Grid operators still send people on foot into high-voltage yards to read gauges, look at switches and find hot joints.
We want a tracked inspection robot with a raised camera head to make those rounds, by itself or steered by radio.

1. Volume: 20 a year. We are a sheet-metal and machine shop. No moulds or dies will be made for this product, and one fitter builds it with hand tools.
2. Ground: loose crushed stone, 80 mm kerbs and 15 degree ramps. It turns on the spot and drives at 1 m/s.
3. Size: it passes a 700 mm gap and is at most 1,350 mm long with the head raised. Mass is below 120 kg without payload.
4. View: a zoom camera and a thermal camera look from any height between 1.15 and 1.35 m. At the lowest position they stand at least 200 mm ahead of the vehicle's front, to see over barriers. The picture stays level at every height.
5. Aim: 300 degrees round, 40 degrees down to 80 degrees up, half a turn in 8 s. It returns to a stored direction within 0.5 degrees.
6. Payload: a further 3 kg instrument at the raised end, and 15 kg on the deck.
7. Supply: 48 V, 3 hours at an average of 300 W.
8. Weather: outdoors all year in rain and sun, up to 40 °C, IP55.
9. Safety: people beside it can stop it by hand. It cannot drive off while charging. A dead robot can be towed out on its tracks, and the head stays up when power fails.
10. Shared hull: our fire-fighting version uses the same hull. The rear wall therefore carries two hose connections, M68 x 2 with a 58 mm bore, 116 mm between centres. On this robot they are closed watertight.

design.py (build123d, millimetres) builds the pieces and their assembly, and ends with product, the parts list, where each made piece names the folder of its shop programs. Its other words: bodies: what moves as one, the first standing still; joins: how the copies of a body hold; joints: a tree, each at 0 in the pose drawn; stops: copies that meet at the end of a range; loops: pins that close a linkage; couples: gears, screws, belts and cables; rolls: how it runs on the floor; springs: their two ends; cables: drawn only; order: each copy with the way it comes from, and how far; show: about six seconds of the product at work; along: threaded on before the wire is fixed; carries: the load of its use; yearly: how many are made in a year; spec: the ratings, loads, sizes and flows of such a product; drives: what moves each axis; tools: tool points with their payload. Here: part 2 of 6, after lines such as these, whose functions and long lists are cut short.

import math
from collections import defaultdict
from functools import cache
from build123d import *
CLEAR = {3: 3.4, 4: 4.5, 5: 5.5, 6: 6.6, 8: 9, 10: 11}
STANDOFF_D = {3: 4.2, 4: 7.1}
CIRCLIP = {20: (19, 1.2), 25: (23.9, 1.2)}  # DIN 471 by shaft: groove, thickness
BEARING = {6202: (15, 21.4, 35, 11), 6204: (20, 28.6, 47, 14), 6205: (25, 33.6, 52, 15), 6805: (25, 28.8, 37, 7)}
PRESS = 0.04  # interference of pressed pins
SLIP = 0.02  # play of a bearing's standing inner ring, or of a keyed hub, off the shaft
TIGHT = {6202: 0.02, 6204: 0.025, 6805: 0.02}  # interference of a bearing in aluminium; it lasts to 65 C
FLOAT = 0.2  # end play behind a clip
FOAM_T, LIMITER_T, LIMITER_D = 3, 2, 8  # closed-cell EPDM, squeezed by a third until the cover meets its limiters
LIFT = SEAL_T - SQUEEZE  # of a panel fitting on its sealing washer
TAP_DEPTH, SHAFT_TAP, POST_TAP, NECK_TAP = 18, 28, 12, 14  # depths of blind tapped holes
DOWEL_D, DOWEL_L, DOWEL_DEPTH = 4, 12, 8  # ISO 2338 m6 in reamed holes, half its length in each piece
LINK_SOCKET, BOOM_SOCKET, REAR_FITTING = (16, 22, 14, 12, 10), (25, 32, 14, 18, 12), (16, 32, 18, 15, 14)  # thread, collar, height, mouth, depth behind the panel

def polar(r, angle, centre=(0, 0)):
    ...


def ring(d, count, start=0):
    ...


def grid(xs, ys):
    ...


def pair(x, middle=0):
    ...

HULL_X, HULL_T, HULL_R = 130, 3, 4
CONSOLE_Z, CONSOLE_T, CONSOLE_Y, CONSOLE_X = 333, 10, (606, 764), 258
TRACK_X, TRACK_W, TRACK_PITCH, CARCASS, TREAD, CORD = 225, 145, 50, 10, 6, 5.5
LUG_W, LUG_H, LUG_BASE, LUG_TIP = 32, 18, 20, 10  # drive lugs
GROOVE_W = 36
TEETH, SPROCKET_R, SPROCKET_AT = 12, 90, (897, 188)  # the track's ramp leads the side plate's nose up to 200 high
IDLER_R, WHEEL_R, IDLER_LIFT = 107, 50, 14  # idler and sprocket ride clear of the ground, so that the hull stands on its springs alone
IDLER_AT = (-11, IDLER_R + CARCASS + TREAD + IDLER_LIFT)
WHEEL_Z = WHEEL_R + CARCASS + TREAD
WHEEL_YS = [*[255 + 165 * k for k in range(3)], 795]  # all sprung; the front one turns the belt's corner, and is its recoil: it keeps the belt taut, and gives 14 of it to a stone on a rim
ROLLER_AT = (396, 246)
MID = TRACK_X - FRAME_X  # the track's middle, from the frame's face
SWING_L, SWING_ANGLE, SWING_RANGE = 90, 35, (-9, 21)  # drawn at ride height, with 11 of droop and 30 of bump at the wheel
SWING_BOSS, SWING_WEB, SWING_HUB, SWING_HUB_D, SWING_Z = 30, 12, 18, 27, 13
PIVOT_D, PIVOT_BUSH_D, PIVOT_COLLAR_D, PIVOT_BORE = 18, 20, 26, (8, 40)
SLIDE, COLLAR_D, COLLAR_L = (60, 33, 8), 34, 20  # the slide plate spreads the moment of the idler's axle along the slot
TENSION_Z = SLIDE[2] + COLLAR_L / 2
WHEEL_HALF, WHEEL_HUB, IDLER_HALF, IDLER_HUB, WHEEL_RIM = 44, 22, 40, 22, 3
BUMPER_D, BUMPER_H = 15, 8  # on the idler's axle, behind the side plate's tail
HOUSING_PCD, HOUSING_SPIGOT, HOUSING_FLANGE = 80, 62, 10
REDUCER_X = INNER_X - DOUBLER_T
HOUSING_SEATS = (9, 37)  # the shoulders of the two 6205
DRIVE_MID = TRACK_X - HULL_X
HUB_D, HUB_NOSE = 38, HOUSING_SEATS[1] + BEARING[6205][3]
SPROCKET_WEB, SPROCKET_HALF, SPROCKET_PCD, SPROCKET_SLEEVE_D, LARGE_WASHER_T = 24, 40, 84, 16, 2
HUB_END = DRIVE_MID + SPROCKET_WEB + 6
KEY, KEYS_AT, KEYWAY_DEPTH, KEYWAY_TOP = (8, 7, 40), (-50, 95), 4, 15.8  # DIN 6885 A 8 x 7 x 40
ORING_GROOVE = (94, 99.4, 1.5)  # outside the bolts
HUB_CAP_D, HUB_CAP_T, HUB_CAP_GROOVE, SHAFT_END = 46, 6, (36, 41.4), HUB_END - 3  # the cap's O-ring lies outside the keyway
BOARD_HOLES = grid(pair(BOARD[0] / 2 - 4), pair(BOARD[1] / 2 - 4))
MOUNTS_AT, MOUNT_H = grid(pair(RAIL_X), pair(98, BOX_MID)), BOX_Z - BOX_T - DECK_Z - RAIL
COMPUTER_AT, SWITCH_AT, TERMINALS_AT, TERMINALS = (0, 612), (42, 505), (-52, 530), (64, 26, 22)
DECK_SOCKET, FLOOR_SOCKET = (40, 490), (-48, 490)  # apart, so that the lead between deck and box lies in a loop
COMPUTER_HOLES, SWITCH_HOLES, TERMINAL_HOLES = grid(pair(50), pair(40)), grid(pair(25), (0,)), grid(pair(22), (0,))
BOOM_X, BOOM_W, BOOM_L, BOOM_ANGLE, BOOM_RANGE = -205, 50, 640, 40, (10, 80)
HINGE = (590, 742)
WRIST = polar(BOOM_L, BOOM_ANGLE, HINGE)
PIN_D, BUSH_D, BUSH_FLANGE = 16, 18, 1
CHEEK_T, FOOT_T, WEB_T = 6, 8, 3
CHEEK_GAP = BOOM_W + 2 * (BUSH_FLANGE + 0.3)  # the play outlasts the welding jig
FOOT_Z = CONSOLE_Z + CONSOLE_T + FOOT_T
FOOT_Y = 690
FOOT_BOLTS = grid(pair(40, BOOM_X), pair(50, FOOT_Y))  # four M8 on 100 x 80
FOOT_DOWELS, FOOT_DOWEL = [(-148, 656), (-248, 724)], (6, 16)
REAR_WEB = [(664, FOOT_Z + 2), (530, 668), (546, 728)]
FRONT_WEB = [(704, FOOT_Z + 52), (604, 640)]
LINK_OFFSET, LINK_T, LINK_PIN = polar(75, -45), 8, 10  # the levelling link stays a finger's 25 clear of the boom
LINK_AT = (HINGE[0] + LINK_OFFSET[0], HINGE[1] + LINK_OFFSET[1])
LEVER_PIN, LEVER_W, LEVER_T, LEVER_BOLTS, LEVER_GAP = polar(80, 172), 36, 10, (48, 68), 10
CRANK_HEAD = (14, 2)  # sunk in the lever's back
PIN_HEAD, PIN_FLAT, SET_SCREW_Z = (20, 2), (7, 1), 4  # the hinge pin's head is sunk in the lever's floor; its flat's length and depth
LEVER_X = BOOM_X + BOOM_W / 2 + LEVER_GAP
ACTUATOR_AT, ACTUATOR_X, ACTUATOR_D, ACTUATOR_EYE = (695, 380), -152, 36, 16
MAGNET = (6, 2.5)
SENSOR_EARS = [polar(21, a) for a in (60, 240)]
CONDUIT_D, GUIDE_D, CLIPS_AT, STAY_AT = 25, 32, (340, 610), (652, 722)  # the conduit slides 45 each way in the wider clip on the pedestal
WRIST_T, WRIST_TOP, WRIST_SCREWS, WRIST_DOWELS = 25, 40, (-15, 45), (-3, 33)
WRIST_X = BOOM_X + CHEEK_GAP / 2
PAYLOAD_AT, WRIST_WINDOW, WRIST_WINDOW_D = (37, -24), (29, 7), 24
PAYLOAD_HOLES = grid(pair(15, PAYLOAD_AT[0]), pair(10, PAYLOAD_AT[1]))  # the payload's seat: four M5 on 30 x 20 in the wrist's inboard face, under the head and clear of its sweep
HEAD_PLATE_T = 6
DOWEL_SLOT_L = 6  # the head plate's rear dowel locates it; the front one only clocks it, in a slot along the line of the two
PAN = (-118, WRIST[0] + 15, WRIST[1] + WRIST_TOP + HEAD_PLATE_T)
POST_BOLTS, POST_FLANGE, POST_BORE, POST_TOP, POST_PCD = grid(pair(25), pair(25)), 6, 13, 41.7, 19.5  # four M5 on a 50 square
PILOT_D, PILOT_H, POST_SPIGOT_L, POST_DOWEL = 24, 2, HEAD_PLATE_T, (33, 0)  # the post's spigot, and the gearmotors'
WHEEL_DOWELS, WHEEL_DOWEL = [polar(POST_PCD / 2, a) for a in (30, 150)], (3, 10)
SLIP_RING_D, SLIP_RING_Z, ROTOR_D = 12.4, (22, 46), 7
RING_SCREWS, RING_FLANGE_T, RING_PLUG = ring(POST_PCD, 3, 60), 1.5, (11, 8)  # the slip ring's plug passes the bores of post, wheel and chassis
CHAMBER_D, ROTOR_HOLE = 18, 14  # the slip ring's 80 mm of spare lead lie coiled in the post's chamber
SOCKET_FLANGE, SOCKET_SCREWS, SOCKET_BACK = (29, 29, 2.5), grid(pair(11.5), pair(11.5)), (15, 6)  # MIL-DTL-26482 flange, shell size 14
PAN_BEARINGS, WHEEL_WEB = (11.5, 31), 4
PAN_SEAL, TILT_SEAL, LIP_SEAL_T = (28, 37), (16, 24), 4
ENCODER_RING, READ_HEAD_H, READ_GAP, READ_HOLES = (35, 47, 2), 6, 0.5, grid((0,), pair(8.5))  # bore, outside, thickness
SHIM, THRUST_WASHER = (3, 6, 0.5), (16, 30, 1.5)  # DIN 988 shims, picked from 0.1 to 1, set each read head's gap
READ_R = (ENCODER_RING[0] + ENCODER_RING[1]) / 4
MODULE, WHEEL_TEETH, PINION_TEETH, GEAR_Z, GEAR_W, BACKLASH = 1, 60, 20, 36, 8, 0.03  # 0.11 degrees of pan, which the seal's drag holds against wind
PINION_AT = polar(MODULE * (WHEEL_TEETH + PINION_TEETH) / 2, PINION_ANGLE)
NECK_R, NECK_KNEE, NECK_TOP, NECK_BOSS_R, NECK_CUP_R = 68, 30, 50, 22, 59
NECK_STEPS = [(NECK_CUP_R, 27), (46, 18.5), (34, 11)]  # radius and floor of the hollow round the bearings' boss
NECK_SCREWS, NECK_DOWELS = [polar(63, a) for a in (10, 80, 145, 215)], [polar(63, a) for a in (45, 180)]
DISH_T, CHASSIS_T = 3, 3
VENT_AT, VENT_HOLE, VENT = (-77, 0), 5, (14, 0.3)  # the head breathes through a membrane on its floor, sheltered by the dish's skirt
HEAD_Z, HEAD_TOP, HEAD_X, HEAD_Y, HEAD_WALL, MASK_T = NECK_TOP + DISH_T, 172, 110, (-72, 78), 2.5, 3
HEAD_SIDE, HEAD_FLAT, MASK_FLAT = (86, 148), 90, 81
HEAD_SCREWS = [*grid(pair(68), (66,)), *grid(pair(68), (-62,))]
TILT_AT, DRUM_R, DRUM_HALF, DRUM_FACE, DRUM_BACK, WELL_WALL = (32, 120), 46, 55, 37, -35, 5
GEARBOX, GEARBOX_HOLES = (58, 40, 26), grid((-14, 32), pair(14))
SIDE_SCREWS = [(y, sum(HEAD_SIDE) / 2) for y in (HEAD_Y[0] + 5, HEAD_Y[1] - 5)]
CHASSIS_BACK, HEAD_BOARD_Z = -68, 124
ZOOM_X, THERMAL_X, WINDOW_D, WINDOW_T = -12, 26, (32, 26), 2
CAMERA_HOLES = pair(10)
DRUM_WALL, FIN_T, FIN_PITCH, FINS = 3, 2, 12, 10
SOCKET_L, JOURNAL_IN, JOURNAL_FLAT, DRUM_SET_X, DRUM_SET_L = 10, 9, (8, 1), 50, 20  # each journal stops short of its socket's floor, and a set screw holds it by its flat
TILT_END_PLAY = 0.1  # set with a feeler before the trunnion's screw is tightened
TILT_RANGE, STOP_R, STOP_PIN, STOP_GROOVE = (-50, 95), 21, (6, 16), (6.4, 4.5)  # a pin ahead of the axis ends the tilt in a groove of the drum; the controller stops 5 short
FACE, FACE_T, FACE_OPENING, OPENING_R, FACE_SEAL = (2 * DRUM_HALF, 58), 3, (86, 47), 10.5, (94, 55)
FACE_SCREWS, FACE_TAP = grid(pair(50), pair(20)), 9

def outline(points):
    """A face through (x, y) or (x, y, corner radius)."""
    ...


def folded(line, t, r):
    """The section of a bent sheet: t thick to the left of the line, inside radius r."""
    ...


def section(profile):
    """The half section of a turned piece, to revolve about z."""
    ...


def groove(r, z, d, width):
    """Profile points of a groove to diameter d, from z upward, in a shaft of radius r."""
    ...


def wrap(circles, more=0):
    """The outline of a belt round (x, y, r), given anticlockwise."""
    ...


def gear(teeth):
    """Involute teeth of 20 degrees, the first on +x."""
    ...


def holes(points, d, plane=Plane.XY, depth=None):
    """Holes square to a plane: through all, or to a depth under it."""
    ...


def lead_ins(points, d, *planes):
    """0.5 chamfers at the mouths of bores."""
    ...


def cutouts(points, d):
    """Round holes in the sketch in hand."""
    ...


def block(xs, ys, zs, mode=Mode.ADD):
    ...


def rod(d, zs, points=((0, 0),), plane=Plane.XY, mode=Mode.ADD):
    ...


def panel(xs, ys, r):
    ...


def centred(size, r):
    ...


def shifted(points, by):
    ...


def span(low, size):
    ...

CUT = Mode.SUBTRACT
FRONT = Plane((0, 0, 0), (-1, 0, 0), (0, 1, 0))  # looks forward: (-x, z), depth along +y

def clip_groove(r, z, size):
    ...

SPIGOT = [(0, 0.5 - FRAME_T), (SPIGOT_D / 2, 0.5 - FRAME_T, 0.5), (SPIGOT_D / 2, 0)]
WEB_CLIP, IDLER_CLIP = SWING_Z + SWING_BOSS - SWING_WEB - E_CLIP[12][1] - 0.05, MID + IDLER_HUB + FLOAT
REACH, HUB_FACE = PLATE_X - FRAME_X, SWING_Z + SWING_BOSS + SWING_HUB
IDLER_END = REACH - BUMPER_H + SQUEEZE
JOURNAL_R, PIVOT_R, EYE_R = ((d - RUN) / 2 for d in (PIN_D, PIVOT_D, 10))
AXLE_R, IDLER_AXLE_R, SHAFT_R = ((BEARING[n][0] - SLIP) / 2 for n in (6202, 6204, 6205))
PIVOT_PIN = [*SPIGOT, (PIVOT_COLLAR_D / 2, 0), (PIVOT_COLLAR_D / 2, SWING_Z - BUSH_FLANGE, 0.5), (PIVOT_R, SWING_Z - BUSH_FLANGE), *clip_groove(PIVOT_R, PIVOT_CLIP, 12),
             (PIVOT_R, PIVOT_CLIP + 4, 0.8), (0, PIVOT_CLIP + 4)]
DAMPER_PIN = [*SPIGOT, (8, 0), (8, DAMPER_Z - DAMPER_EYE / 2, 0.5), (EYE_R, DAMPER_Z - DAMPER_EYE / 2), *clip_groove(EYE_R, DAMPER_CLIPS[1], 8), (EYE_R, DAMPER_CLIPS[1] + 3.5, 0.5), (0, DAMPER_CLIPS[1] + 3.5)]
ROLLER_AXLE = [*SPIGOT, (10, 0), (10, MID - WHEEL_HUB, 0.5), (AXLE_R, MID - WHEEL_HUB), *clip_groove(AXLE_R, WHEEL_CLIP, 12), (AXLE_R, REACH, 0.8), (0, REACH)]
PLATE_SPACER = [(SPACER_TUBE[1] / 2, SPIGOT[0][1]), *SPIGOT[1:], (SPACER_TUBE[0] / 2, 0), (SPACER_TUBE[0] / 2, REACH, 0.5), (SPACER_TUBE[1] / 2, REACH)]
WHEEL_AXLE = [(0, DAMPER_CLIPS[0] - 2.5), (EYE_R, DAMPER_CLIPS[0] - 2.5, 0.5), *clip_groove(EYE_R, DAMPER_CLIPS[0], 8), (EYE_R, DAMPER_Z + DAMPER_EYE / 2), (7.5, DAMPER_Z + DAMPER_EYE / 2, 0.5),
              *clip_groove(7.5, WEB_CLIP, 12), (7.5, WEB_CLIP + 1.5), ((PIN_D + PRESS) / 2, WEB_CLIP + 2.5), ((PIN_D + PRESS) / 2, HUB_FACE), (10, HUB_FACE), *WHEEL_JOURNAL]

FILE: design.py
IDLER_AXLE = [(0, -28), (10, -28, 1.8), *groove(10, -6.5, 16.4, 4), (10, SLIDE[2]), (COLLAR_D / 2, SLIDE[2], 0.5), (COLLAR_D / 2, SLIDE[2] + COLLAR_L, 1), (13, SLIDE[2] + COLLAR_L),
              (13, MID - IDLER_HUB, 0.5), (IDLER_AXLE_R, MID - IDLER_HUB), *groove(IDLER_AXLE_R, IDLER_CLIP, CIRCLIP[20][0], CIRCLIP[20][1] + 0.1), (IDLER_AXLE_R, IDLER_CLIP + 4, 0.8),
              (BUMPER_D / 2, IDLER_CLIP + 4), (BUMPER_D / 2, IDLER_END, 0.5), (0, IDLER_END)]


@cache
def make_pivot_pin():
    with BuildPart() as part:
        revolve(section(PIVOT_PIN), Axis.Z)
        rod(PIVOT_BORE[0], span(SPIGOT[0][1], PIVOT_BORE[1]), mode=CUT)
    return part.part


@cache
def make_damper_pin():
    with BuildPart() as part:
        revolve(section(DAMPER_PIN), Axis.Z)
    return part.part


@cache
def make_roller_axle():
    with BuildPart() as part:
        revolve(section(ROLLER_AXLE), Axis.Z)
        holes([(0, 0)], 8, Plane.XY.offset(REACH), TAP_DEPTH)
    return part.part


@cache
def make_plate_spacer():
    with BuildPart() as part:
        revolve(section(PLATE_SPACER), Axis.Z)
        holes([(0, 0)], 8, Plane.XY.offset(REACH), TAP_DEPTH)
    return part.part


@cache
def make_wheel_axle():
    with BuildPart() as part:
        revolve(section(WHEEL_AXLE), Axis.Z)
    return part.part


@cache
def make_idler_axle():
    with BuildPart() as part:
        revolve(section(IDLER_AXLE), Axis.Z)
        holes([(0, TENSION_Z)], 10, Plane.YZ)
        holes([(0, 0)], 6, Plane.XY.offset(IDLER_END), TAP_DEPTH)
    return part.part


SWING_OUTLINE = [(0, 0, 15), (SWING_L, 0, 14)]


@cache
def make_swing_arm():
    with BuildPart() as part:
        rod(2 * SWING_OUTLINE[0][2], (0, SWING_BOSS))
        extrude(Pos(0, 0, SWING_BOSS - SWING_WEB) * Face(Wire(wrap(SWING_OUTLINE))), SWING_WEB, (0, 0, 1))
        rod(SWING_HUB_D, span(SWING_BOSS, SWING_HUB), [(SWING_L, 0)])  # the axle's long seat reaches into the wheel's cup
        holes([(0, 0)], PIVOT_BUSH_D)
        holes([(SWING_L, 0)], PIN_D)
        chamfer([e for e in part.edges().filter_by(GeomType.CIRCLE) if e.radius <= PIVOT_BUSH_D / 2], 0.5)
    return part.part


def twin_wheel(r, half, hub, core, bearing):
    """Two rims astride the track's lugs, cupped on both faces, with a bearing seat in each cup."""
    seat, width, cup = BEARING[bearing][2] - TIGHT[bearing], BEARING[bearing][3], r - WHEEL_RIM
    upper = [(core, GROOVE_W / 2), (r, GROOVE_W / 2), (r, half, 1.5), (cup, half, 0.5), (cup, hub), (seat / 2, hub, 0.8), (seat / 2, hub - width), (round(seat) / 2 - 2.5, hub - width)]
    return upper + [(p[0], -p[1], *p[2:]) for p in upper[::-1]]


ROAD_WHEEL = twin_wheel(WHEEL_R, WHEEL_HALF, WHEEL_HUB, 21, 6202)
IDLER = twin_wheel(IDLER_R, IDLER_HALF, IDLER_HUB, 45, 6204)
IDLER_HOLES = {44: ring(146, 8), 15: ring(70, 12)}  # by diameter: through the webs, and through the core


@cache
def make_road_wheel():
    with BuildPart() as part:
        revolve(section(ROAD_WHEEL), Axis.Z)
    return part.part


@cache
def make_idler():
    with BuildPart() as part:
        revolve(section(IDLER), Axis.Z)
        for d, points in IDLER_HOLES.items():
            holes(points, d)
    return part.part


# ---- Track drive
SEAT_R = (BEARING[6205][2] - PRESS / 2) / 2
SEAL_Z, SPIGOT_END, FIT_R = HUB_NOSE + 2, REDUCER_X - HULL_X - 5, (BEARING[6205][0] + 0.01) / 2  # the spigot centres the reducer; the inner rings sit on k5 seats
INNER_CLIP = HOUSING_SEATS[0] - BEARING[6205][3] - CIRCLIP[25][1] - 0.1
BEARING_HOUSING = [(SEAT_R, SPIGOT_END, 0.8), (HOUSING_SPIGOT / 2 - 0.02, SPIGOT_END, 0.8), (HOUSING_SPIGOT / 2 - 0.02, 0), (54, 0, 0.5), (54, HOUSING_FLANGE, 1), (31, HOUSING_FLANGE), (31, SEAL_Z + 8, 1),
                   (SEAT_R, SEAL_Z + 8, 0.8), (SEAT_R, HOUSING_SEATS[1]), (23, HOUSING_SEATS[1]), (23, HOUSING_SEATS[0]), (SEAT_R, HOUSING_SEATS[0])]
DRIVE_SHAFT = [(0, -85), (SHAFT_R, -85, 1), *groove(SHAFT_R, INNER_CLIP, CIRCLIP[25][0], CIRCLIP[25][1] + 0.1), (SHAFT_R, INNER_CLIP + 2), (FIT_R, INNER_CLIP + 3), (FIT_R, HOUSING_SEATS[0]),
               (15.5, HOUSING_SEATS[0], 0.5), (15.5, HOUSING_SEATS[1], 0.5), (FIT_R, HOUSING_SEATS[1]), (FIT_R, HUB_NOSE - 2), (SHAFT_R, HUB_NOSE - 1), (SHAFT_R, SHAFT_END, 1), (0, SHAFT_END)]
SPROCKET_HUB = [(12.5, HUB_NOSE, 0.5), (HUB_D / 2, HUB_NOSE, 1), (HUB_D / 2, DRIVE_MID + SPROCKET_WEB), (51, DRIVE_MID + SPROCKET_WEB, 0.5), (51, HUB_END, 1), (12.5, HUB_END, 0.5)]
HUB_CAP = [(CLEAR[10] / 2, -2), (12.45, -2, 0.5), (12.45, 0), (HUB_CAP_D / 2, 0, 0.3), (HUB_CAP_D / 2, HUB_CAP_T, 1), (CLEAR[10] / 2, HUB_CAP_T)]
SPROCKET_HALF_BLANK = [(HUB_D / 2 + 0.05, 0, 0.5), (SPROCKET_R, 0), (SPROCKET_R, SPROCKET_HALF, 2), (SPROCKET_R - 8, SPROCKET_HALF, 1), (SPROCKET_R - 8, SPROCKET_WEB), (HUB_D / 2 + 0.05, SPROCKET_WEB, 0.5)]
TOOTH_GAP = [(SPROCKET_R + 4, -17), (SPROCKET_R + 4, 17), (SPROCKET_R - LUG_H - 3, 8, 4.5), (SPROCKET_R - LUG_H - 3, -8, 4.5)]
SPROCKET_BOLTS, SPROCKET_HOLES, SPROCKET_HOLE_D = ring(SPROCKET_PCD, 4, 45), ring(78, 4), 28
HUB_HOLES, HUB_HOLE_D = ring(72, 4), 24  # in the flange, over the sprocket's
RELIEFS, RELIEF_D = ring(136, TEETH), 22  # each pocket's floor opens to both faces, so that the lugs push stones out
SPROCKET_SLEEVE = [(4.25, -SPROCKET_WEB), ((SPROCKET_SLEEVE_D + PRESS) / 2, -SPROCKET_WEB, 0.5), ((SPROCKET_SLEEVE_D + PRESS) / 2, SPROCKET_WEB, 0.5), (4.25, SPROCKET_WEB)]


@cache
def make_bearing_housing():
    with BuildPart() as part:
        revolve(section(BEARING_HOUSING), Axis.Z)
        with BuildSketch():
            Circle(ORING_GROOVE[1] / 2)
            Circle(ORING_GROOVE[0] / 2, mode=CUT)
        extrude(amount=ORING_GROOVE[2], mode=CUT)
        holes(ring(HOUSING_PCD, 6), CLEAR[8])
    return part.part


@cache
def make_drive_shaft():
    with BuildPart() as part:
        revolve(section(DRIVE_SHAFT), Axis.Z)
        holes([(0, 0)], 10, Plane.XY.offset(SHAFT_END), SHAFT_TAP)
        with BuildSketch(Plane.YZ.offset(12.5 - KEYWAY_DEPTH)):
            with Locations(*[(0, z) for z in KEYS_AT]):
                SlotOverall(KEY[2], KEY[0], rotation=90)
        extrude(amount=KEY[1], mode=CUT)
    return part.part


@cache
def make_sprocket_hub():
    with BuildPart() as part:
        revolve(section(SPROCKET_HUB), Axis.Z)
        block((0, KEYWAY_TOP), pair(KEY[0] / 2), (HUB_NOSE, HUB_END), CUT)
        holes(SPROCKET_BOLTS, CLEAR[8])
        holes(HUB_HOLES, HUB_HOLE_D)
    return part.part


@cache
def make_hub_cap():
    """Clamps the hub against its bearing; with its O-ring and the screw's bonded seal it shuts bore and keyway."""
    with BuildPart() as part:
        revolve(section(HUB_CAP), Axis.Z)
        with BuildSketch():
            Circle(HUB_CAP_GROOVE[1] / 2)
            Circle(HUB_CAP_GROOVE[0] / 2, mode=CUT)
        extrude(amount=ORING_GROOVE[2], mode=CUT)
    return part.part


@cache
def make_sprocket_half():
    """Two of these, face to face, make a sprocket: the rims carry the belt, the pockets take its lugs."""
    with BuildPart() as part:
        revolve(section(SPROCKET_HALF_BLANK), Axis.Z)
        with BuildSketch():
            with PolarLocations(0, TEETH):
                add(outline(TOOTH_GAP))
        extrude(amount=GROOVE_W / 2, mode=CUT)
        holes(RELIEFS, RELIEF_D)
        holes(SPROCKET_BOLTS, SPROCKET_SLEEVE_D)
        holes(SPROCKET_HOLES, SPROCKET_HOLE_D)
    return part.part


@cache
def make_sprocket_sleeve():
    """Four are bolted solid to the hub, and drive both halves; the acetal bears none of the bolts' load."""
    with BuildPart() as part:
        revolve(section(SPROCKET_SLEEVE), Axis.Z)
    return part.part


TRACK_WHEELS = [(*SPROCKET_AT, SPROCKET_R), (*ROLLER_AT, WHEEL_R), (*IDLER_AT, IDLER_R), (WHEEL_YS[0], WHEEL_Z, WHEEL_R), (WHEEL_YS[-1], WHEEL_Z, WHEEL_R)]


@cache
def make_track():
    """An endless moulded belt with steel cords, stepped cross ribs and one row of drive lugs."""
    cord = wrap(TRACK_WHEELS, CORD)
    length = sum(e.length for e in cord)
    count = round(length / TRACK_PITCH)
    start = math.radians(-math.degrees(math.atan2((cord[0] @ 0).Y - SPROCKET_AT[1], (cord[0] @ 0).X - SPROCKET_AT[0])) + 30) * (SPROCKET_R + CORD)
    stations = []
    for k in range(count):
        s = (start + k * length / count) % length
        for edge in cord:
            if s <= edge.length:
                way = edge % (s / edge.length)
                stations.append(Pos(edge @ (s / edge.length)) * Rot(0, 0, math.degrees(math.atan2(way.Y, way.X))))  # x along the belt, y inward
                break
            s -= edge.length
    w, step = TRACK_W / 2, TRACK_W / 6
    with BuildPart() as rib:
        plan = [(-22, -w), (14, -w), (14, -step - 5), (22, -step + 5), (22, step - 5), (14, step + 5), (14, w), (-22, w), (-22, step + 5), (-14, step - 5), (-14, -step + 5), (-22, -step - 5)]
        extrude(Plane.XZ * outline(plan), CARCASS + TREAD - CORD, (0, -1, 0))
    with BuildPart() as part:
        add([p * rib.part for p in stations])
        extrude(Face(Wire(wrap(TRACK_WHEELS, CARCASS + TREAD))), w, both=True, mode=Mode.INTERSECT)
        extrude(Face(Wire(wrap(TRACK_WHEELS, CARCASS)), [Wire(wrap(TRACK_WHEELS))]), w, both=True)
        lug = outline([(-LUG_BASE / 2 - 1, CORD - 3), (LUG_BASE / 2 + 1, CORD - 3), (LUG_TIP / 2, CORD + LUG_H), (-LUG_TIP / 2, CORD + LUG_H)])
        extrude([p * lug for p in stations], LUG_W / 2, both=True)
    return part.part


# ---- Pedestal and boom
@cache
def make_pedestal_foot():
    with BuildPart() as part:
        with BuildSketch():
            add(panel((-CONSOLE_X, -HULL_X - 4), pair(63, FOOT_Y), 8))
            cutouts(FOOT_BOLTS, CLEAR[8])
        extrude(amount=FOOT_T)
        holes(FOOT_DOWELS, FOOT_DOWEL[0])
    return part.part


CHEEK_BACK = [(HINGE[0] + 4, HINGE[1] + 30, 24), (548, 756, 20), (REAR_WEB[1][0] - 6, REAR_WEB[1][1], 20), (REAR_WEB[0][0] - 5, FOOT_Z), (722, FOOT_Z), (716, FOOT_Z + 50, 30), (606, 662, 20)]


@cache
def make_outer_cheek():
    """Carries the angle sensor, and on its finger the conduit's guide."""
    y, z = STAY_AT
    with BuildPart() as part:
        extrude(outline([*CHEEK_BACK, (606, z - 9, 8), (y + 9, z - 9, 6), (y + 9, z + 9, 6), (621, z + 9, 4), (621, 756, 14)]), CHEEK_T)
        holes([HINGE], BUSH_D)
        holes([ACTUATOR_AT], 10)
        holes(shifted(SENSOR_EARS, HINGE), 4)
        holes([STAY_AT], 6)
    return part.part


@cache
def make_inner_cheek():
    """Its ear carries the levelling link."""
    y, z = LINK_AT
    with BuildPart() as part:
        extrude(outline([*CHEEK_BACK, (y + 22, z - 4, 14), (621, 738, 20), (621, 756, 14)]), CHEEK_T)
        holes([HINGE], BUSH_D)
        holes([ACTUATOR_AT], 10)
        holes([LINK_AT], 8)
    return part.part


@cache
def make_rear_web():
    with BuildPart() as part:
        extrude(folded(REAR_WEB[::-1], WEB_T, HULL_R), CHEEK_GAP)
    return part.part


@cache
def make_front_web():
    with BuildPart() as part:
        extrude(panel((0, math.dist(*FRONT_WEB)), (0, CHEEK_GAP), 0), WEB_T)
    return part.part


@cache
def make_actuator_lug():
    with BuildPart() as part:
        extrude(outline([(-24, FOOT_Z - ACTUATOR_AT[1]), (24, FOOT_Z - ACTUATOR_AT[1]), (13, 14, 12), (-13, 14, 12)]), CHEEK_T)
        holes([(0, 0)], 10)
    return part.part


SLOT = [(25, -4), (22.5, -4), (22.5, -13.5), (16, -13.5), (10, -7.5), (10, 7.5), (16, 13.5), (22.5, 13.5), (22.5, 4), (25, 4), (25, 23.5), (23.5, 25)]  # one side of the 50 x 50 slot-8 profile
quarter = lambda points, k: [[(x, y), (-y, x), (-x, -y), (y, -x)][k] for x, y in points]
BOOM_SECTION = [p for k in range(4) for p in quarter(SLOT, k)]
BOOM_VOIDS = [ring(12, 16), *[quarter([(15.7, 15.7), (22.7, 15.7), (22.7, 22.7), (15.7, 22.7)], k) for k in range(4)]]
BOOM_ENDS, BOOM_CORE, BOLT_WAY = (-24, BOOM_L + 24), 10, 14  # the lever's bolts pass the slot's lips and seat on the core


@cache
def make_boom():
    """x along the boom from its hinge, z along the hinge."""
    with BuildPart() as part:
        with BuildSketch(Plane.YZ.offset(BOOM_ENDS[0])):
            add(outline(BOOM_SECTION))
            for void in BOOM_VOIDS:
                add(outline(void), mode=CUT)
        extrude(amount=BOOM_ENDS[1] - BOOM_ENDS[0])
        holes([(0, 0), (BOOM_L, 0)], PIN_D)
        holes(grid(LEVER_BOLTS, (0,)), CLEAR[8])
        holes(grid(LEVER_BOLTS, (0,)), BOLT_WAY, -Plane.XY.offset(-BOOM_W / 2), 4)
    return part.part


LEVER_OUTLINE = [(-96, -4, 8), (-20, -20, 20), (80, -16, 8), (80, 10, 8), (36, 54, 5), (-92, 33, 5)]
LEVER_EDGE = Plane.XZ.offset(20)  # its set screw goes in from here
LEVER_POCKET = [(-62, -32), (95, -32), (95, 20), (64, 20), (34.6, 49.7, 7), (-62, 33.8, 4.5)]
FORK, FORK_TOP = panel((-115, -48), span(LEVER_T, ACTUATOR_EYE + 0.4), 6.5), 26  # the slot for the actuator's eye, in (x, z)


@cache
def make_lever():
    """The crank on the boom's tail; its fork holds the crank pin on both sides of the actuator's eye."""
    with BuildPart() as part:
        extrude(outline(LEVER_OUTLINE), LEVER_W)
        extrude(Pos(0, 0, LEVER_T) * outline(LEVER_POCKET), LEVER_W, mode=CUT)
        extrude(Plane.XZ.offset(-FORK_TOP) * FORK, 60, (0, -1, 0), mode=CUT)
        holes([(0, 0)], PIN_D)
        holes([(0, 0)], PIN_HEAD[0] + 1, Plane.XY.offset(LEVER_T), PIN_HEAD[1])
        lead_ins([(0, 0)], PIN_D, Plane.XY.offset(LEVER_T - PIN_HEAD[1]), -Plane.XY)
        holes(grid(LEVER_BOLTS, (0,)), 8)
        holes([LEVER_PIN], 10)
        rod(CRANK_HEAD[0] + 1, (0, CRANK_HEAD[1]), [LEVER_PIN], mode=CUT)
        holes([(0, SET_SCREW_Z)], 5, LEVER_EDGE, 20)
    return part.part


@cache
def make_lever_spacer():
    with BuildPart() as part:
        with BuildSketch():
            add(panel((LEVER_BOLTS[0] - 14, LEVER_BOLTS[1] + 14), pair(15), 5))
            cutouts(grid(LEVER_BOLTS, (0,)), CLEAR[8])
        extrude(amount=LEVER_GAP)
    return part.part


@cache
def make_level_link():
    with BuildPart() as part:
        with BuildSketch():
            with Locations((BOOM_L / 2, 0)):
                SlotCenterToCenter(BOOM_L, 22)
        extrude(amount=LINK_T)
        holes([(0, 0), (BOOM_L, 0)], LINK_PIN + 2)
        lead_ins([(0, 0), (BOOM_L, 0)], LINK_PIN + 2, Plane.XY.offset(LINK_T))
    return part.part


WRIST_OUTLINE = [(-30, WRIST_TOP, 3), (-22, -22, 20), (LINK_OFFSET[0] + 16, LINK_OFFSET[1] - 24, 14), (60, WRIST_TOP, 2)]


@cache
def make_wrist():
    with BuildPart() as part:
        extrude(outline(WRIST_OUTLINE), WRIST_T)
        holes([(0, 0)], BUSH_D)
        lead_ins([(0, 0)], BUSH_D, Plane.XY.offset(WRIST_T), -Plane.XY)
        holes([LINK_OFFSET], 8)
        holes([WRIST_WINDOW], WRIST_WINDOW_D)
        holes(PAYLOAD_HOLES, 5, Plane.XY.offset(WRIST_T), NECK_TAP)
        holes([(-y, WRIST_T / 2) for y in WRIST_SCREWS], 6, FRONT.offset(WRIST_TOP), TAP_DEPTH)
        holes([(-y, WRIST_T / 2) for y in WRIST_DOWELS], DOWEL_D, FRONT.offset(WRIST_TOP), DOWEL_DEPTH)
    return part.part


PLATE_SCREWS, PLATE_DOWELS = ([(WRIST_X + WRIST_T / 2 - PAN[0], WRIST[0] + y - PAN[1]) for y in ys] for ys in (WRIST_SCREWS, WRIST_DOWELS))
DOWEL_SLOT = Pos(*PLATE_DOWELS[1]) * SlotOverall(DOWEL_SLOT_L, DOWEL_D, rotation=90)


@cache
def make_head_plate():
    with BuildPart() as part:
        with BuildSketch():
            add(outline([(WRIST_X - PAN[0], -46, 4), (44, -46, 24), (44, 46, 24), (WRIST_X - PAN[0], 46, 4)]))
            cutouts(POST_BOLTS, CLEAR[5])
            cutouts(PLATE_SCREWS, CLEAR[6])
        extrude(amount=HEAD_PLATE_T)
        holes([PLATE_DOWELS[0], POST_DOWEL], DOWEL_D)
        extrude(DOWEL_SLOT, HEAD_PLATE_T, mode=CUT)
        holes([(0, 0)], PILOT_D)
        holes(SOCKET_SCREWS, 3)
    return part.part


# The boom's pins, z from the boom's middle toward the hull. The wrist pin is pressed into the boom; the hinge pin slides in up to its head, and a set screw on its flat
# turns it with the lever; both run in bushes. Foot and crank pins slide in and are clipped.
SEAT, HINGE_R = (PIN_D + PRESS) / 2, (PIN_D - SLIP) / 2
CHEEK_Z = CHEEK_GAP / 2 + CHEEK_T
LEVER_Z = LEVER_X - BOOM_X
WRIST_CLIP = WRIST_X + WRIST_T + BUSH_FLANGE + 0.2 - BOOM_X
LUG_X = ACTUATOR_X + ACTUATOR_EYE / 2 + 0.5
FOOT_CLIP = LUG_X + CHEEK_T + 0.2 - BOOM_X
HINGE_SEAT, FLAT_Z = LEVER_Z + LEVER_T - PIN_HEAD[1], LEVER_Z + SET_SCREW_Z
HINGE_PIN = [(0, MAGNET[1] - CHEEK_Z), (MAGNET[0] / 2, MAGNET[1] - CHEEK_Z), (MAGNET[0] / 2, -CHEEK_Z), (HINGE_R, -CHEEK_Z, 1), (HINGE_R, HINGE_SEAT), (PIN_HEAD[0] / 2, HINGE_SEAT),
             (PIN_HEAD[0] / 2, HINGE_SEAT + PIN_HEAD[1], 0.5), (0, HINGE_SEAT + PIN_HEAD[1])]
WRIST_PIN = [(0, -BOOM_W / 2 - 3), (12, -BOOM_W / 2 - 3, 1), (12, -BOOM_W / 2), (SEAT, -BOOM_W / 2), (SEAT, BOOM_W / 2 - 1), (JOURNAL_R, BOOM_W / 2), *clip_groove(JOURNAL_R, WRIST_CLIP, 12),
             (JOURNAL_R, WRIST_CLIP + 4, 0.8), (0, WRIST_CLIP + 4)]
CRANK_CLIP, CRANK_SEAT = LEVER_Z + LEVER_W + FLOAT, LEVER_Z + CRANK_HEAD[1]
CRANK_PIN = [(0, LEVER_Z), (CRANK_HEAD[0] / 2, LEVER_Z, 0.5), (CRANK_HEAD[0] / 2, CRANK_SEAT), (EYE_R, CRANK_SEAT), *clip_groove(EYE_R, CRANK_CLIP, 8), (EYE_R, CRANK_CLIP + 3.5, 0.8), (0, CRANK_CLIP + 3.5)]
FOOT_PIN = [(0, -CHEEK_Z - 4), (8, -CHEEK_Z - 4, 1), (8, -CHEEK_Z), (EYE_R, -CHEEK_Z), *clip_groove(EYE_R, FOOT_CLIP, 8), (EYE_R, FOOT_CLIP + 3.5, 0.8), (0, FOOT_CLIP + 3.5)]


@cache
def make_hinge_pin():
    with BuildPart() as part:
        revolve(section(HINGE_PIN), Axis.Z)
        block(pair(PIN_D / 2), (-PIN_D, PIN_FLAT[1] - PIN_D / 2), pair(PIN_FLAT[0] / 2, FLAT_Z), CUT)
    return part.part


@cache
def make_wrist_pin():
    with BuildPart() as part:
        revolve(section(WRIST_PIN), Axis.Z)
    return part.part


@cache
def make_foot_pin():
    with BuildPart() as part:
        revolve(section(FOOT_PIN), Axis.Z)
    return part.part


@cache
def make_crank_pin():
    with BuildPart() as part:
        revolve(section(CRANK_PIN), Axis.Z)
    return part.part


# ---- Head
PAN_TOP, GEAR_TOP = PAN_BEARINGS[1] + BEARING[6805][3], GEAR_Z + GEAR_W
PAN_POST = [(POST_BORE / 2, SLIP_RING_Z[0]), (CHAMBER_D / 2, SLIP_RING_Z[0]), (CHAMBER_D / 2, -POST_SPIGOT_L, 0.5),
            ((PILOT_D - SLIP) / 2, -POST_SPIGOT_L, 0.5), ((PILOT_D - SLIP) / 2, 0), (41, 0, 0.5), (41, POST_FLANGE, 1), (PAN_SEAL[0] / 2, POST_FLANGE),
            (PAN_SEAL[0] / 2, PAN_BEARINGS[0], 0.5), (SHAFT_R, PAN_BEARINGS[0]), (SHAFT_R, POST_TOP, 0.8), (POST_BORE / 2, POST_TOP, 0.5)]
ABUTMENT_R, SPACER_Z = BEARING[6805][1] / 2 - 0.1, PAN_BEARINGS[0] + BEARING[6805][3]
SPACER_L, NECK_BORE_R = PAN_BEARINGS[1] - SPACER_Z, 17
PAN_SPACER = [(12.55, 0, 0.3), (ABUTMENT_R, 0, 0.3), (ABUTMENT_R, 1.5), (NECK_BORE_R - 0.3, 1.5), (NECK_BORE_R - 0.3, SPACER_L - 1.5), (ABUTMENT_R, SPACER_L - 1.5), (ABUTMENT_R, SPACER_L, 0.3), (12.55, SPACER_L, 0.3)]
NECK_SEAT, WHEEL_BORE, RING_SEAT = (BEARING[6805][2] - TIGHT[6805]) / 2, SLIP_RING_D + 0.1, ENCODER_RING[0] / 2 - 0.04
NECK = [(NECK_SEAT, POST_FLANGE + 1, 0.8), (35, POST_FLANGE + 1), (NECK_R, NECK_KNEE), (NECK_R, NECK_TOP, 0.5), (NECK_CUP_R, NECK_TOP, 0.5), (NECK_CUP_R, PAN_TOP), (NECK_SEAT, PAN_TOP, 0.8),
        (NECK_SEAT, PAN_BEARINGS[1]), (NECK_BORE_R, PAN_BEARINGS[1]), (NECK_BORE_R, SPACER_Z), (NECK_SEAT, SPACER_Z)]
WHEEL_TIP, WHEEL_TOP = MODULE * (WHEEL_TEETH / 2 + 1), GEAR_TOP + ENCODER_RING[2]
PAN_WHEEL = [(12.5, PAN_TOP, 0.3), (NECK_BOSS_R + 1, PAN_TOP), (NECK_BOSS_R + 1, GEAR_Z, 0.5), (WHEEL_TIP, GEAR_Z), (WHEEL_TIP, GEAR_TOP), (RING_SEAT, GEAR_TOP),
             (RING_SEAT, WHEEL_TOP, 0.3), (WHEEL_BORE / 2, WHEEL_TOP, 0.3), (WHEEL_BORE / 2, WHEEL_TOP - WHEEL_WEB), (12.5, WHEEL_TOP - WHEEL_WEB)]
WHEEL_RELIEF = ((ABUTMENT_R, NECK_BOSS_R + 1), span(PAN_TOP, 2))  # leaves a nose that meets the inner ring alone
PAN_PINION = [(4, GEAR_Z, 0.3), (MODULE * (PINION_TEETH / 2 + 1), GEAR_Z), (MODULE * (PINION_TEETH / 2 + 1), GEAR_TOP), (8, GEAR_TOP), (8, GEAR_TOP + 8, 0.5), (4, GEAR_TOP + 8, 0.3)]
PINION_SCREW_Z = GEAR_TOP + 4
PAN_READ_SCREWS = shifted(READ_HOLES, (READ_R, 0))
RING_PLUG_Z = SOCKET_BACK[1] - HEAD_PLATE_T - LIFT - RING_PLUG[1] / 2


@cache
def make_pan_post():
    with BuildPart() as part:
        revolve(section(PAN_POST), Axis.Z)
        holes(POST_BOLTS, 5)
        holes([POST_DOWEL], DOWEL_D)
        holes(ring(POST_PCD, 3), 3, Plane.XY.offset(POST_TOP), POST_TAP)
        holes(WHEEL_DOWELS, WHEEL_DOWEL[0], Plane.XY.offset(POST_TOP), DOWEL_DEPTH)
    return part.part


@cache
def make_pan_spacer():
    """Stands between the inner rings, and is faced to suit its pair of bearings, so that they run without play when clamped."""
    with BuildPart() as part:
        revolve(section(PAN_SPACER), Axis.Z)
    return part.part


@cache
def make_neck():
    """The pan bearings' housing; the gears run in its cup."""
    with BuildPart() as part:
        revolve(section(NECK), Axis.Z)
        for r, floor in NECK_STEPS:
            revolve(section([(NECK_BOSS_R, floor), (r, floor), (r, PAN_TOP), (NECK_BOSS_R, PAN_TOP)]), Axis.Z, mode=CUT)
        holes(NECK_SCREWS, 4, Plane.XY.offset(NECK_TOP), NECK_TAP)
        holes(NECK_DOWELS, DOWEL_D, Plane.XY.offset(NECK_TOP), DOWEL_DEPTH)
    return part.part


@cache
def make_pan_wheel():
    """Dowelled to the post; its nose clamps both inner rings and their spacer solid on the post's shoulder. It carries encoder ring and slip ring."""
    top = Plane.XY.offset(WHEEL_TOP)
    with BuildPart() as part:
        revolve(section(PAN_WHEEL), Axis.Z)
        revolve(Plane.XZ * panel(*WHEEL_RELIEF, 0), Axis.Z, mode=CUT)
        extrude(gear(WHEEL_TEETH), 60, (0, 0, 1), mode=Mode.INTERSECT)
        holes(ring(POST_PCD, 3), CLEAR[3], top, WHEEL_WEB)
        holes(WHEEL_DOWELS, WHEEL_DOWEL[0], top, WHEEL_WEB)
        holes(RING_SCREWS, 3, top, WHEEL_WEB)
    return part.part

@cache
def make_pan_pinion():
    with BuildPart() as part:
        revolve(section(PAN_PINION), Axis.Z)
        extrude(gear(PINION_TEETH), 60, (0, 0, 1), mode=Mode.INTERSECT)
        holes([(0, PINION_SCREW_Z)], 4, Plane.YZ.offset(8), 8)
    return part.part


PAN_MOTOR_SCREWS = shifted(GEARBOX_HOLES, PINION_AT)


@cache
def make_head_dish():
    """The floor of the head, with a skirt that draws in to the neck."""
    def skirt(wall, low, high):
        top = panel(pair(HEAD_FLAT + 6 - wall), (HEAD_Y[0] - MASK_T + wall, HEAD_Y[1] + MASK_T - wall), 14 - wall)
        r = NECK_R + 3 - wall
        return [Pos(0, 0, low) * panel(pair(r + 0.5), pair(r + 0.5), r), Pos(0, 0, high) * top]

    with BuildPart() as part:
        loft(skirt(0, NECK_KNEE, NECK_TOP - 6), ruled=True)
        extrude(skirt(0, NECK_KNEE, NECK_TOP - 6)[1], 6 + DISH_T)
        inside = skirt(HEAD_WALL, NECK_KNEE + 2, NECK_TOP - 4)
        loft(inside, ruled=True, mode=CUT)
        extrude(inside[0], -2, mode=CUT)
        extrude(inside[1], 4, mode=CUT)
        holes([(0, 0)], 22)
        extrude(panel((6, READ_R + 7), pair(14), 2), HEAD_Z, (0, 0, 1), mode=CUT)  # for the read head
        holes([PINION_AT], PILOT_D + 1)
        holes(NECK_SCREWS + NECK_DOWELS, CLEAR[4])
        holes(PAN_MOTOR_SCREWS, 5)
        holes([VENT_AT], VENT_HOLE, Plane.XY.offset(HEAD_Z), DISH_T)
        holes(HEAD_SCREWS, CLEAR[3])
        holes(HEAD_SCREWS, 8, Plane.XY.offset(NECK_TOP), NECK_TOP)
    return part.part


@cache
def make_head_chassis():
    """Carries the pan motor and, on its upright, the head board. Its dowel holes and the motor's pilot bore set the gears' centres."""
    with BuildPart() as part:
        extrude(Plane.YZ * folded([(CHASSIS_BACK, HEAD_BOARD_Z + 34), (CHASSIS_BACK, HEAD_Z), (CHASSIS_BACK + 12, HEAD_Z)], CHASSIS_T, HULL_R), 48, both=True)
        extrude(Pos(0, 0, HEAD_Z) * outline([(-48, -56), (48, -56), (48, -48), (68, -48, 4), (68, 40, 4), (40, 67, 4), (-40, 67, 4), (-68, 40, 4), (-68, -48, 4), (-48, -48)]), CHASSIS_T)
        floor = Plane.XY.offset(HEAD_Z + CHASSIS_T)
        holes([(0, 0)], ROTOR_HOLE, floor, CHASSIS_T)
        holes([PINION_AT], PILOT_D, floor, CHASSIS_T)
        holes(NECK_DOWELS, DOWEL_D, floor, CHASSIS_T)
        holes([(READ_R, 0)], 5, floor, CHASSIS_T)
        holes(NECK_SCREWS, CLEAR[4], floor, CHASSIS_T)
        holes(PAN_MOTOR_SCREWS + PAN_READ_SCREWS, 3, floor, CHASSIS_T)
        holes(shifted(BOARD_HOLES, (0, HEAD_BOARD_Z)), STANDOFF_D[3], FRONT)
    return part.part


def head_section(inset=0):
    """The head seen from behind: a box with four cut corners."""
    e = inset * math.tan(math.radians(22.5))
    half = [(HEAD_FLAT - 1.4 * inset, HEAD_Z), (HEAD_X - inset, HEAD_SIDE[0] + e), (HEAD_X - inset, HEAD_SIDE[1] - e), (HEAD_FLAT - e, HEAD_TOP - inset)]
    return half + [(-x, z) for x, z in half[::-1]]


def well(more):
    """The bay in which the camera drum turns, seen from the side."""
    y, z = TILT_AT
    r = DRUM_R + 2.5 + more
    return outline([(y - r, HEAD_TOP + 10), (y - r, z - r, r), (y + 12, z - r, 20), (HEAD_Y[1] + 10, z - r - 11), (HEAD_Y[1] + 10, HEAD_TOP + 10)])


WELL_X, THRUST_X = DRUM_HALF + BUSH_FLANGE + 1, DRUM_HALF + BUSH_FLANGE + TILT_END_PLAY  # the left wall alone locates the drum, between its bush's flange and a thrust washer; the right end floats
TILT_MOTOR_SCREWS = [(TILT_AT[0] - u, TILT_AT[1] + v) for u, v in GEARBOX_HOLES]
SEAL_X = WELL_X + WELL_WALL + 1  # each journal passes a bush in the well's wall, then a lip seal
MOUNT_X, RING_X, SOCKET_X = SEAL_X + 17, SEAL_X + SHIM[2] + READ_HEAD_H + READ_GAP, DRUM_HALF - JOURNAL_IN
BOSS_X, TILT_BOSS_D, READ_PAD = RING_X - THRUST_WASHER[2], THRUST_WASHER[1], (READ_R + 6, 28)
STOP_AT, TILT_READ_AT = polar(STOP_R, 0, TILT_AT), polar(READ_R, 180, TILT_AT)
TILT_READ_SCREWS = shifted(READ_HOLES, TILT_READ_AT)
# Hub and trunnion, z outward from their ends in the drum
HUB_COLLAR, HUB_SCREW_Z, HUB_L, HUB_BORE = 23, 27.5, 31.5, 18
TILT_HUB = [(0, 0), (JOURNAL_R, 0, 0.8), (JOURNAL_R, HUB_COLLAR), (11, HUB_COLLAR, 0.5), (11, HUB_L, 0.5), (0, HUB_L)]
RING_Z = RING_X - SOCKET_X
TRUNNION_L, TRUNNION_BORE = RING_Z + ENCODER_RING[2] + 1.5, 10
TRUNNION = [(TRUNNION_BORE / 2, 0, 0.5), (JOURNAL_R, 0, 0.8), (JOURNAL_R, RING_Z), (RING_SEAT, RING_Z, 0.3), (RING_SEAT, RING_Z + ENCODER_RING[2]), (RING_SEAT + 1.5, RING_Z + ENCODER_RING[2]),
            (RING_SEAT + 1.5, TRUNNION_L, 0.5), (TRUNNION_BORE / 2, TRUNNION_L, 1)]


@cache
def make_head_core():
    with BuildPart() as part:
        solid = extrude(Plane.XZ.offset(-HEAD_Y[0]) * outline(head_section()), HEAD_Y[1] - HEAD_Y[0], (0, 1, 0))
        extrude(Plane.XZ.offset(-HEAD_Y[0] - HEAD_WALL) * outline(head_section(HEAD_WALL)), HEAD_Y[1] - HEAD_Y[0] - 2 * HEAD_WALL, (0, 1, 0), mode=CUT)
        extrude(Plane.YZ * well(HEAD_WALL), WELL_X + WELL_WALL, both=True)
        for x, y in HEAD_SCREWS:
            block(pair(5, x), (y - math.copysign(5, y), HEAD_Y[y > 0]), span(HEAD_Z, 12))
        for s in (-1, 1):
            for y, z in SIDE_SCREWS:
                block((s * (HEAD_X - 9), s * HEAD_X), pair(4.5, y), pair(5, z))
            block((s * (HEAD_X - 10), s * HEAD_X), (SIDE_SCREWS[0][0] + 4.5, SIDE_SCREWS[1][0] - 4.5), (HEAD_SIDE[0] + 6, HEAD_SIDE[1] - 4), CUT)
        add(solid, mode=Mode.INTERSECT)
        extrude(Plane.YZ * well(0), WELL_X, both=True, mode=CUT)
        for z in (130, 140, 150, 160):  # ribs on the back
            block(pair(34 + (z - 130) * 0.45), (HEAD_Y[0] - 2, HEAD_Y[0]), span(z, 4))
        holes(HEAD_SCREWS, 2.3, Plane.XY.offset(HEAD_Z + 10), 10)
        y, z = TILT_AT
        block((WELL_X, MOUNT_X), (y + 20 - GEARBOX[0], y + 20), pair(GEARBOX[1] / 2, z))  # the tilt motor's seat
        holes([TILT_AT], PILOT_D + 1, Plane.YZ.offset(MOUNT_X), MOUNT_X - BOSS_X)
        holes(TILT_MOTOR_SCREWS, 4, Plane.YZ.offset(MOUNT_X), 6)
        holes([(SOCKET_X + HUB_SCREW_Z, y)], CLEAR[4], Plane.XY.offset(z + GEARBOX[1] / 2), GEARBOX[1] / 2)  # a key reaches the hub's set screw
        block((-SEAL_X, -WELL_X), (y - READ_PAD[0], y), pair(READ_PAD[1] / 2, z))  # the read head's pad
        block((-BOSS_X, -WELL_X), (y, STOP_AT[0] + 7), pair(7, z))
        rod(TILT_BOSS_D, (-BOSS_X, -THRUST_X), [TILT_AT], Plane.YZ)
        rod(4, (-SEAL_X, 4.5 - SEAL_X), TILT_READ_SCREWS, Plane.YZ, CUT)
        rod(STOP_PIN[0], (-BOSS_X, -WELL_X), [STOP_AT], Plane.YZ, CUT)
        rod(BUSH_D, pair(SEAL_X), [TILT_AT], Plane.YZ, CUT)
        for s in (-1, 1):
            rod(TILT_SEAL[1], (s * SEAL_X, s * BOSS_X), [TILT_AT], Plane.YZ, CUT)
        for x in (HEAD_X, 9 - HEAD_X):
            holes(SIDE_SCREWS, 2.3, Plane.YZ.offset(x), 9)
    return part.part


def mask(notch):
    """The outline of a white end plate: the core's, with the given notch in its top."""
    half = [(MASK_FLAT, HEAD_Z + 0.5), (HEAD_X + MASK_T, HEAD_SIDE[0], 3), (HEAD_X + MASK_T, HEAD_SIDE[1] - 4, 3), (MASK_FLAT, HEAD_TOP + MASK_T, 3), *notch]
    return half + [(-p[0], *p[1:]) for p in half[::-1]]


@cache
def make_rear_mask():
    with BuildPart() as part:
        extrude(outline([*mask([(60, HEAD_TOP + MASK_T), (35, 125, 3)]), (-36, HEAD_Z + 0.5), (-20, HEAD_Z + 9), (20, HEAD_Z + 9), (36, HEAD_Z + 0.5)]), MASK_T)
    return part.part


@cache
def make_front_mask():
    with BuildPart() as part:
        extrude(outline(mask([(WELL_X, HEAD_TOP + MASK_T), (WELL_X, HEAD_Z + 9, 3)])), MASK_T)
    return part.part


@cache
def make_head_roof():
    with BuildPart() as part:
        bay = TILT_AT[0] - DRUM_R - 2.5
        extrude(outline([(-MASK_FLAT, HEAD_Y[0]), (MASK_FLAT, HEAD_Y[0]), (MASK_FLAT, HEAD_Y[1]), (WELL_X, HEAD_Y[1]), (WELL_X, bay, 2), (-WELL_X, bay, 2), (-WELL_X, HEAD_Y[1]), (-MASK_FLAT, HEAD_Y[1])]), MASK_T)
    return part.part


@cache
def make_head_side():
    with BuildPart() as part:
        with BuildSketch():
            add(panel((HEAD_Y[0] + 0.3, HEAD_Y[1] - 0.3), pair((HEAD_SIDE[1] - HEAD_SIDE[0]) / 2), 2))
            cutouts([(y, 0) for y, _ in SIDE_SCREWS], CLEAR[3])
        extrude(amount=MASK_T)
    return part.part


DRUM_FRONT, FIN_ROOT = DRUM_FACE - FACE_T, FACE_OPENING[1] / 2 + DRUM_WALL
DRUM_END = [(DRUM_R, DRUM_HALF, 0.3), (PIN_D / 2, DRUM_HALF, 0.5), (PIN_D / 2, DRUM_HALF - SOCKET_L), (0, DRUM_HALF - SOCKET_L)]
DRUM = DRUM_END + [(p[0], -p[1], *p[2:]) for p in DRUM_END[::-1]]
FIN_GAPS, FIN_END = [FIN_PITCH * (k + 1 - FINS / 2) for k in range(FINS - 1)], DRUM_FRONT - 5
BROW = (pair(DRUM_HALF + 10), span(FIN_END - 5, 14))  # ahead of the fins the drum is cut down to the face's height
CAMERA_SCREWS = grid((ZOOM_X, THERMAL_X), CAMERA_HOLES)
STOP_PLAY = math.degrees((STOP_GROOVE[0] - STOP_PIN[0]) / 2 / STOP_R)
STOP_ARC = [polar(STOP_R, -a) for a in (TILT_RANGE[0] + STOP_PLAY, 0, TILT_RANGE[1] - STOP_PLAY)]


def fin_gap(x):
    """Seen from above: open at the back, and ending behind the gasket's land."""
    half = (FIN_PITCH - FIN_T) / 2
    return outline([(x - half, DRUM_BACK - 10), (x + half, DRUM_BACK - 10), (x + half, FIN_END, 4.5), (x - half, FIN_END, 4.5)])


@cache
def make_camera_drum():
    """About the tilt axis. It is the cameras' heat sink: they are screwed to its back wall, and its white fins shed their 6 W and shade the case."""
    front, left = FRONT.offset(DRUM_FRONT), Plane.YZ.offset(-DRUM_HALF)
    with BuildPart() as part:
        revolve(Plane.YZ * section(DRUM), Axis.X)
        block(pair(DRUM_HALF), (DRUM_BACK, DRUM_FRONT), pair(DRUM_R), Mode.INTERSECT)
        extrude(front * centred(FACE_OPENING, OPENING_R), DRUM_BACK + DRUM_WALL - DRUM_FRONT, mode=CUT)
        extrude(front * centred(FACE_SEAL, OPENING_R + 4), -LIMITER_T, mode=CUT)
        for s in (-1, 1):
            extrude([Pos(0, 0, s * FIN_ROOT) * fin_gap(x) for x in FIN_GAPS], DRUM_R, (0, 0, s), mode=CUT)
            block(*BROW, (s * FACE[1] / 2, s * DRUM_R), CUT)
        rod(TRUNNION_BORE, (0, DRUM_HALF), plane=left, mode=CUT)
        holes(FACE_SCREWS, 3, front, FACE_TAP)
        holes(CAMERA_SCREWS, CLEAR[3], Plane.XZ.offset(-DRUM_BACK), DRUM_WALL)
        holes(grid(pair(DRUM_SET_X), (0,)), 5, Plane.XY.offset(FIN_ROOT), FIN_ROOT)
        with BuildSketch(left):
            SlotArc(Edge.make_three_point_arc(*STOP_ARC), STOP_GROOVE[0])
        extrude(amount=STOP_GROOVE[1], mode=CUT)
    return part.part


@cache
def make_drum_face():
    """Carries both windows on its back; the desiccant lies behind it."""
    with BuildPart() as part:
        with BuildSketch():
            add(centred(FACE, 3))
            for x, d in zip((ZOOM_X, THERMAL_X), WINDOW_D):
                cutouts([(-x, 0)], d - 5)
            cutouts(FACE_SCREWS, CLEAR[3])
        extrude(amount=FACE_T)
    return part.part


@cache
def make_face_gasket():
    with BuildPart() as part:
        with BuildSketch():
            add(centred([size - 0.6 for size in FACE_SEAL], OPENING_R + 4))
            add(centred(FACE_OPENING, OPENING_R), mode=CUT)
        extrude(amount=FOAM_T)
    return part.part


def journal_flat():
    block(pair(PIN_D / 2), span(PIN_D / 2 - JOURNAL_FLAT[1], PIN_D), (0, JOURNAL_FLAT[0]), CUT)


@cache
def make_tilt_hub():
    """The drum's driven journal: its end sits in a blind socket, and its collar holds the gearmotor's D-shaft on the dry side of the seal."""
    with BuildPart() as part:
        revolve(section(TILT_HUB), Axis.Z)
        journal_flat()
        holes([(0, 0)], 8, Plane.XY.offset(HUB_L), HUB_BORE)
        holes([(0, HUB_SCREW_Z)], 4, FRONT.offset(11), 11)
    return part.part


@cache
def make_trunnion():
    with BuildPart() as part:
        revolve(section(TRUNNION), Axis.Z)
        journal_flat()
    return part.part


# ---- Deck boxes
def pan(xs, ys, height, t):
    """A tray folded from one blank, its floor on z = 0, with relieved corners."""
    r = 2 * t
    extrude(Plane.XZ.offset(-ys[0] - r - 1) * folded([(xs[0], height), (xs[0], 0), (xs[1], 0), (xs[1], height)], t, t), ys[1] - ys[0] - 2 * r - 2, (0, 1, 0))
    extrude(Plane.YZ.offset(xs[0] + r + 1) * folded([(ys[0], height), (ys[0], 0), (ys[1], 0), (ys[1], height)], t, t), xs[1] - xs[0] - 2 * r - 2, (1, 0, 0))
    for x, s in zip(xs, (1, -1)):  # the walls reach on to the corners
        block((x, x + s * t), (ys[0] + t + 0.2, ys[1] - t - 0.2), (r + 1, height))
    for y, s in zip(ys, (1, -1)):
        block((xs[0] + t + 0.2, xs[1] - t - 0.2), (y, y + s * t), (r + 1, height))


BOX_FLOOR_SCREWS = shifted(COMPUTER_HOLES, COMPUTER_AT) + shifted(SWITCH_HOLES, SWITCH_AT) + shifted(TERMINAL_HOLES, TERMINALS_AT)


def box_floor_holes(mirror_x=1):
    for points, d in ((MOUNTS_AT, CLEAR[6]), (BOX_FLOOR_SCREWS, CLEAR[4]), ([FLOOR_SOCKET], LINK_SOCKET[0] + 0.5)):
        holes([(mirror_x * x, y) for x, y in points], d)
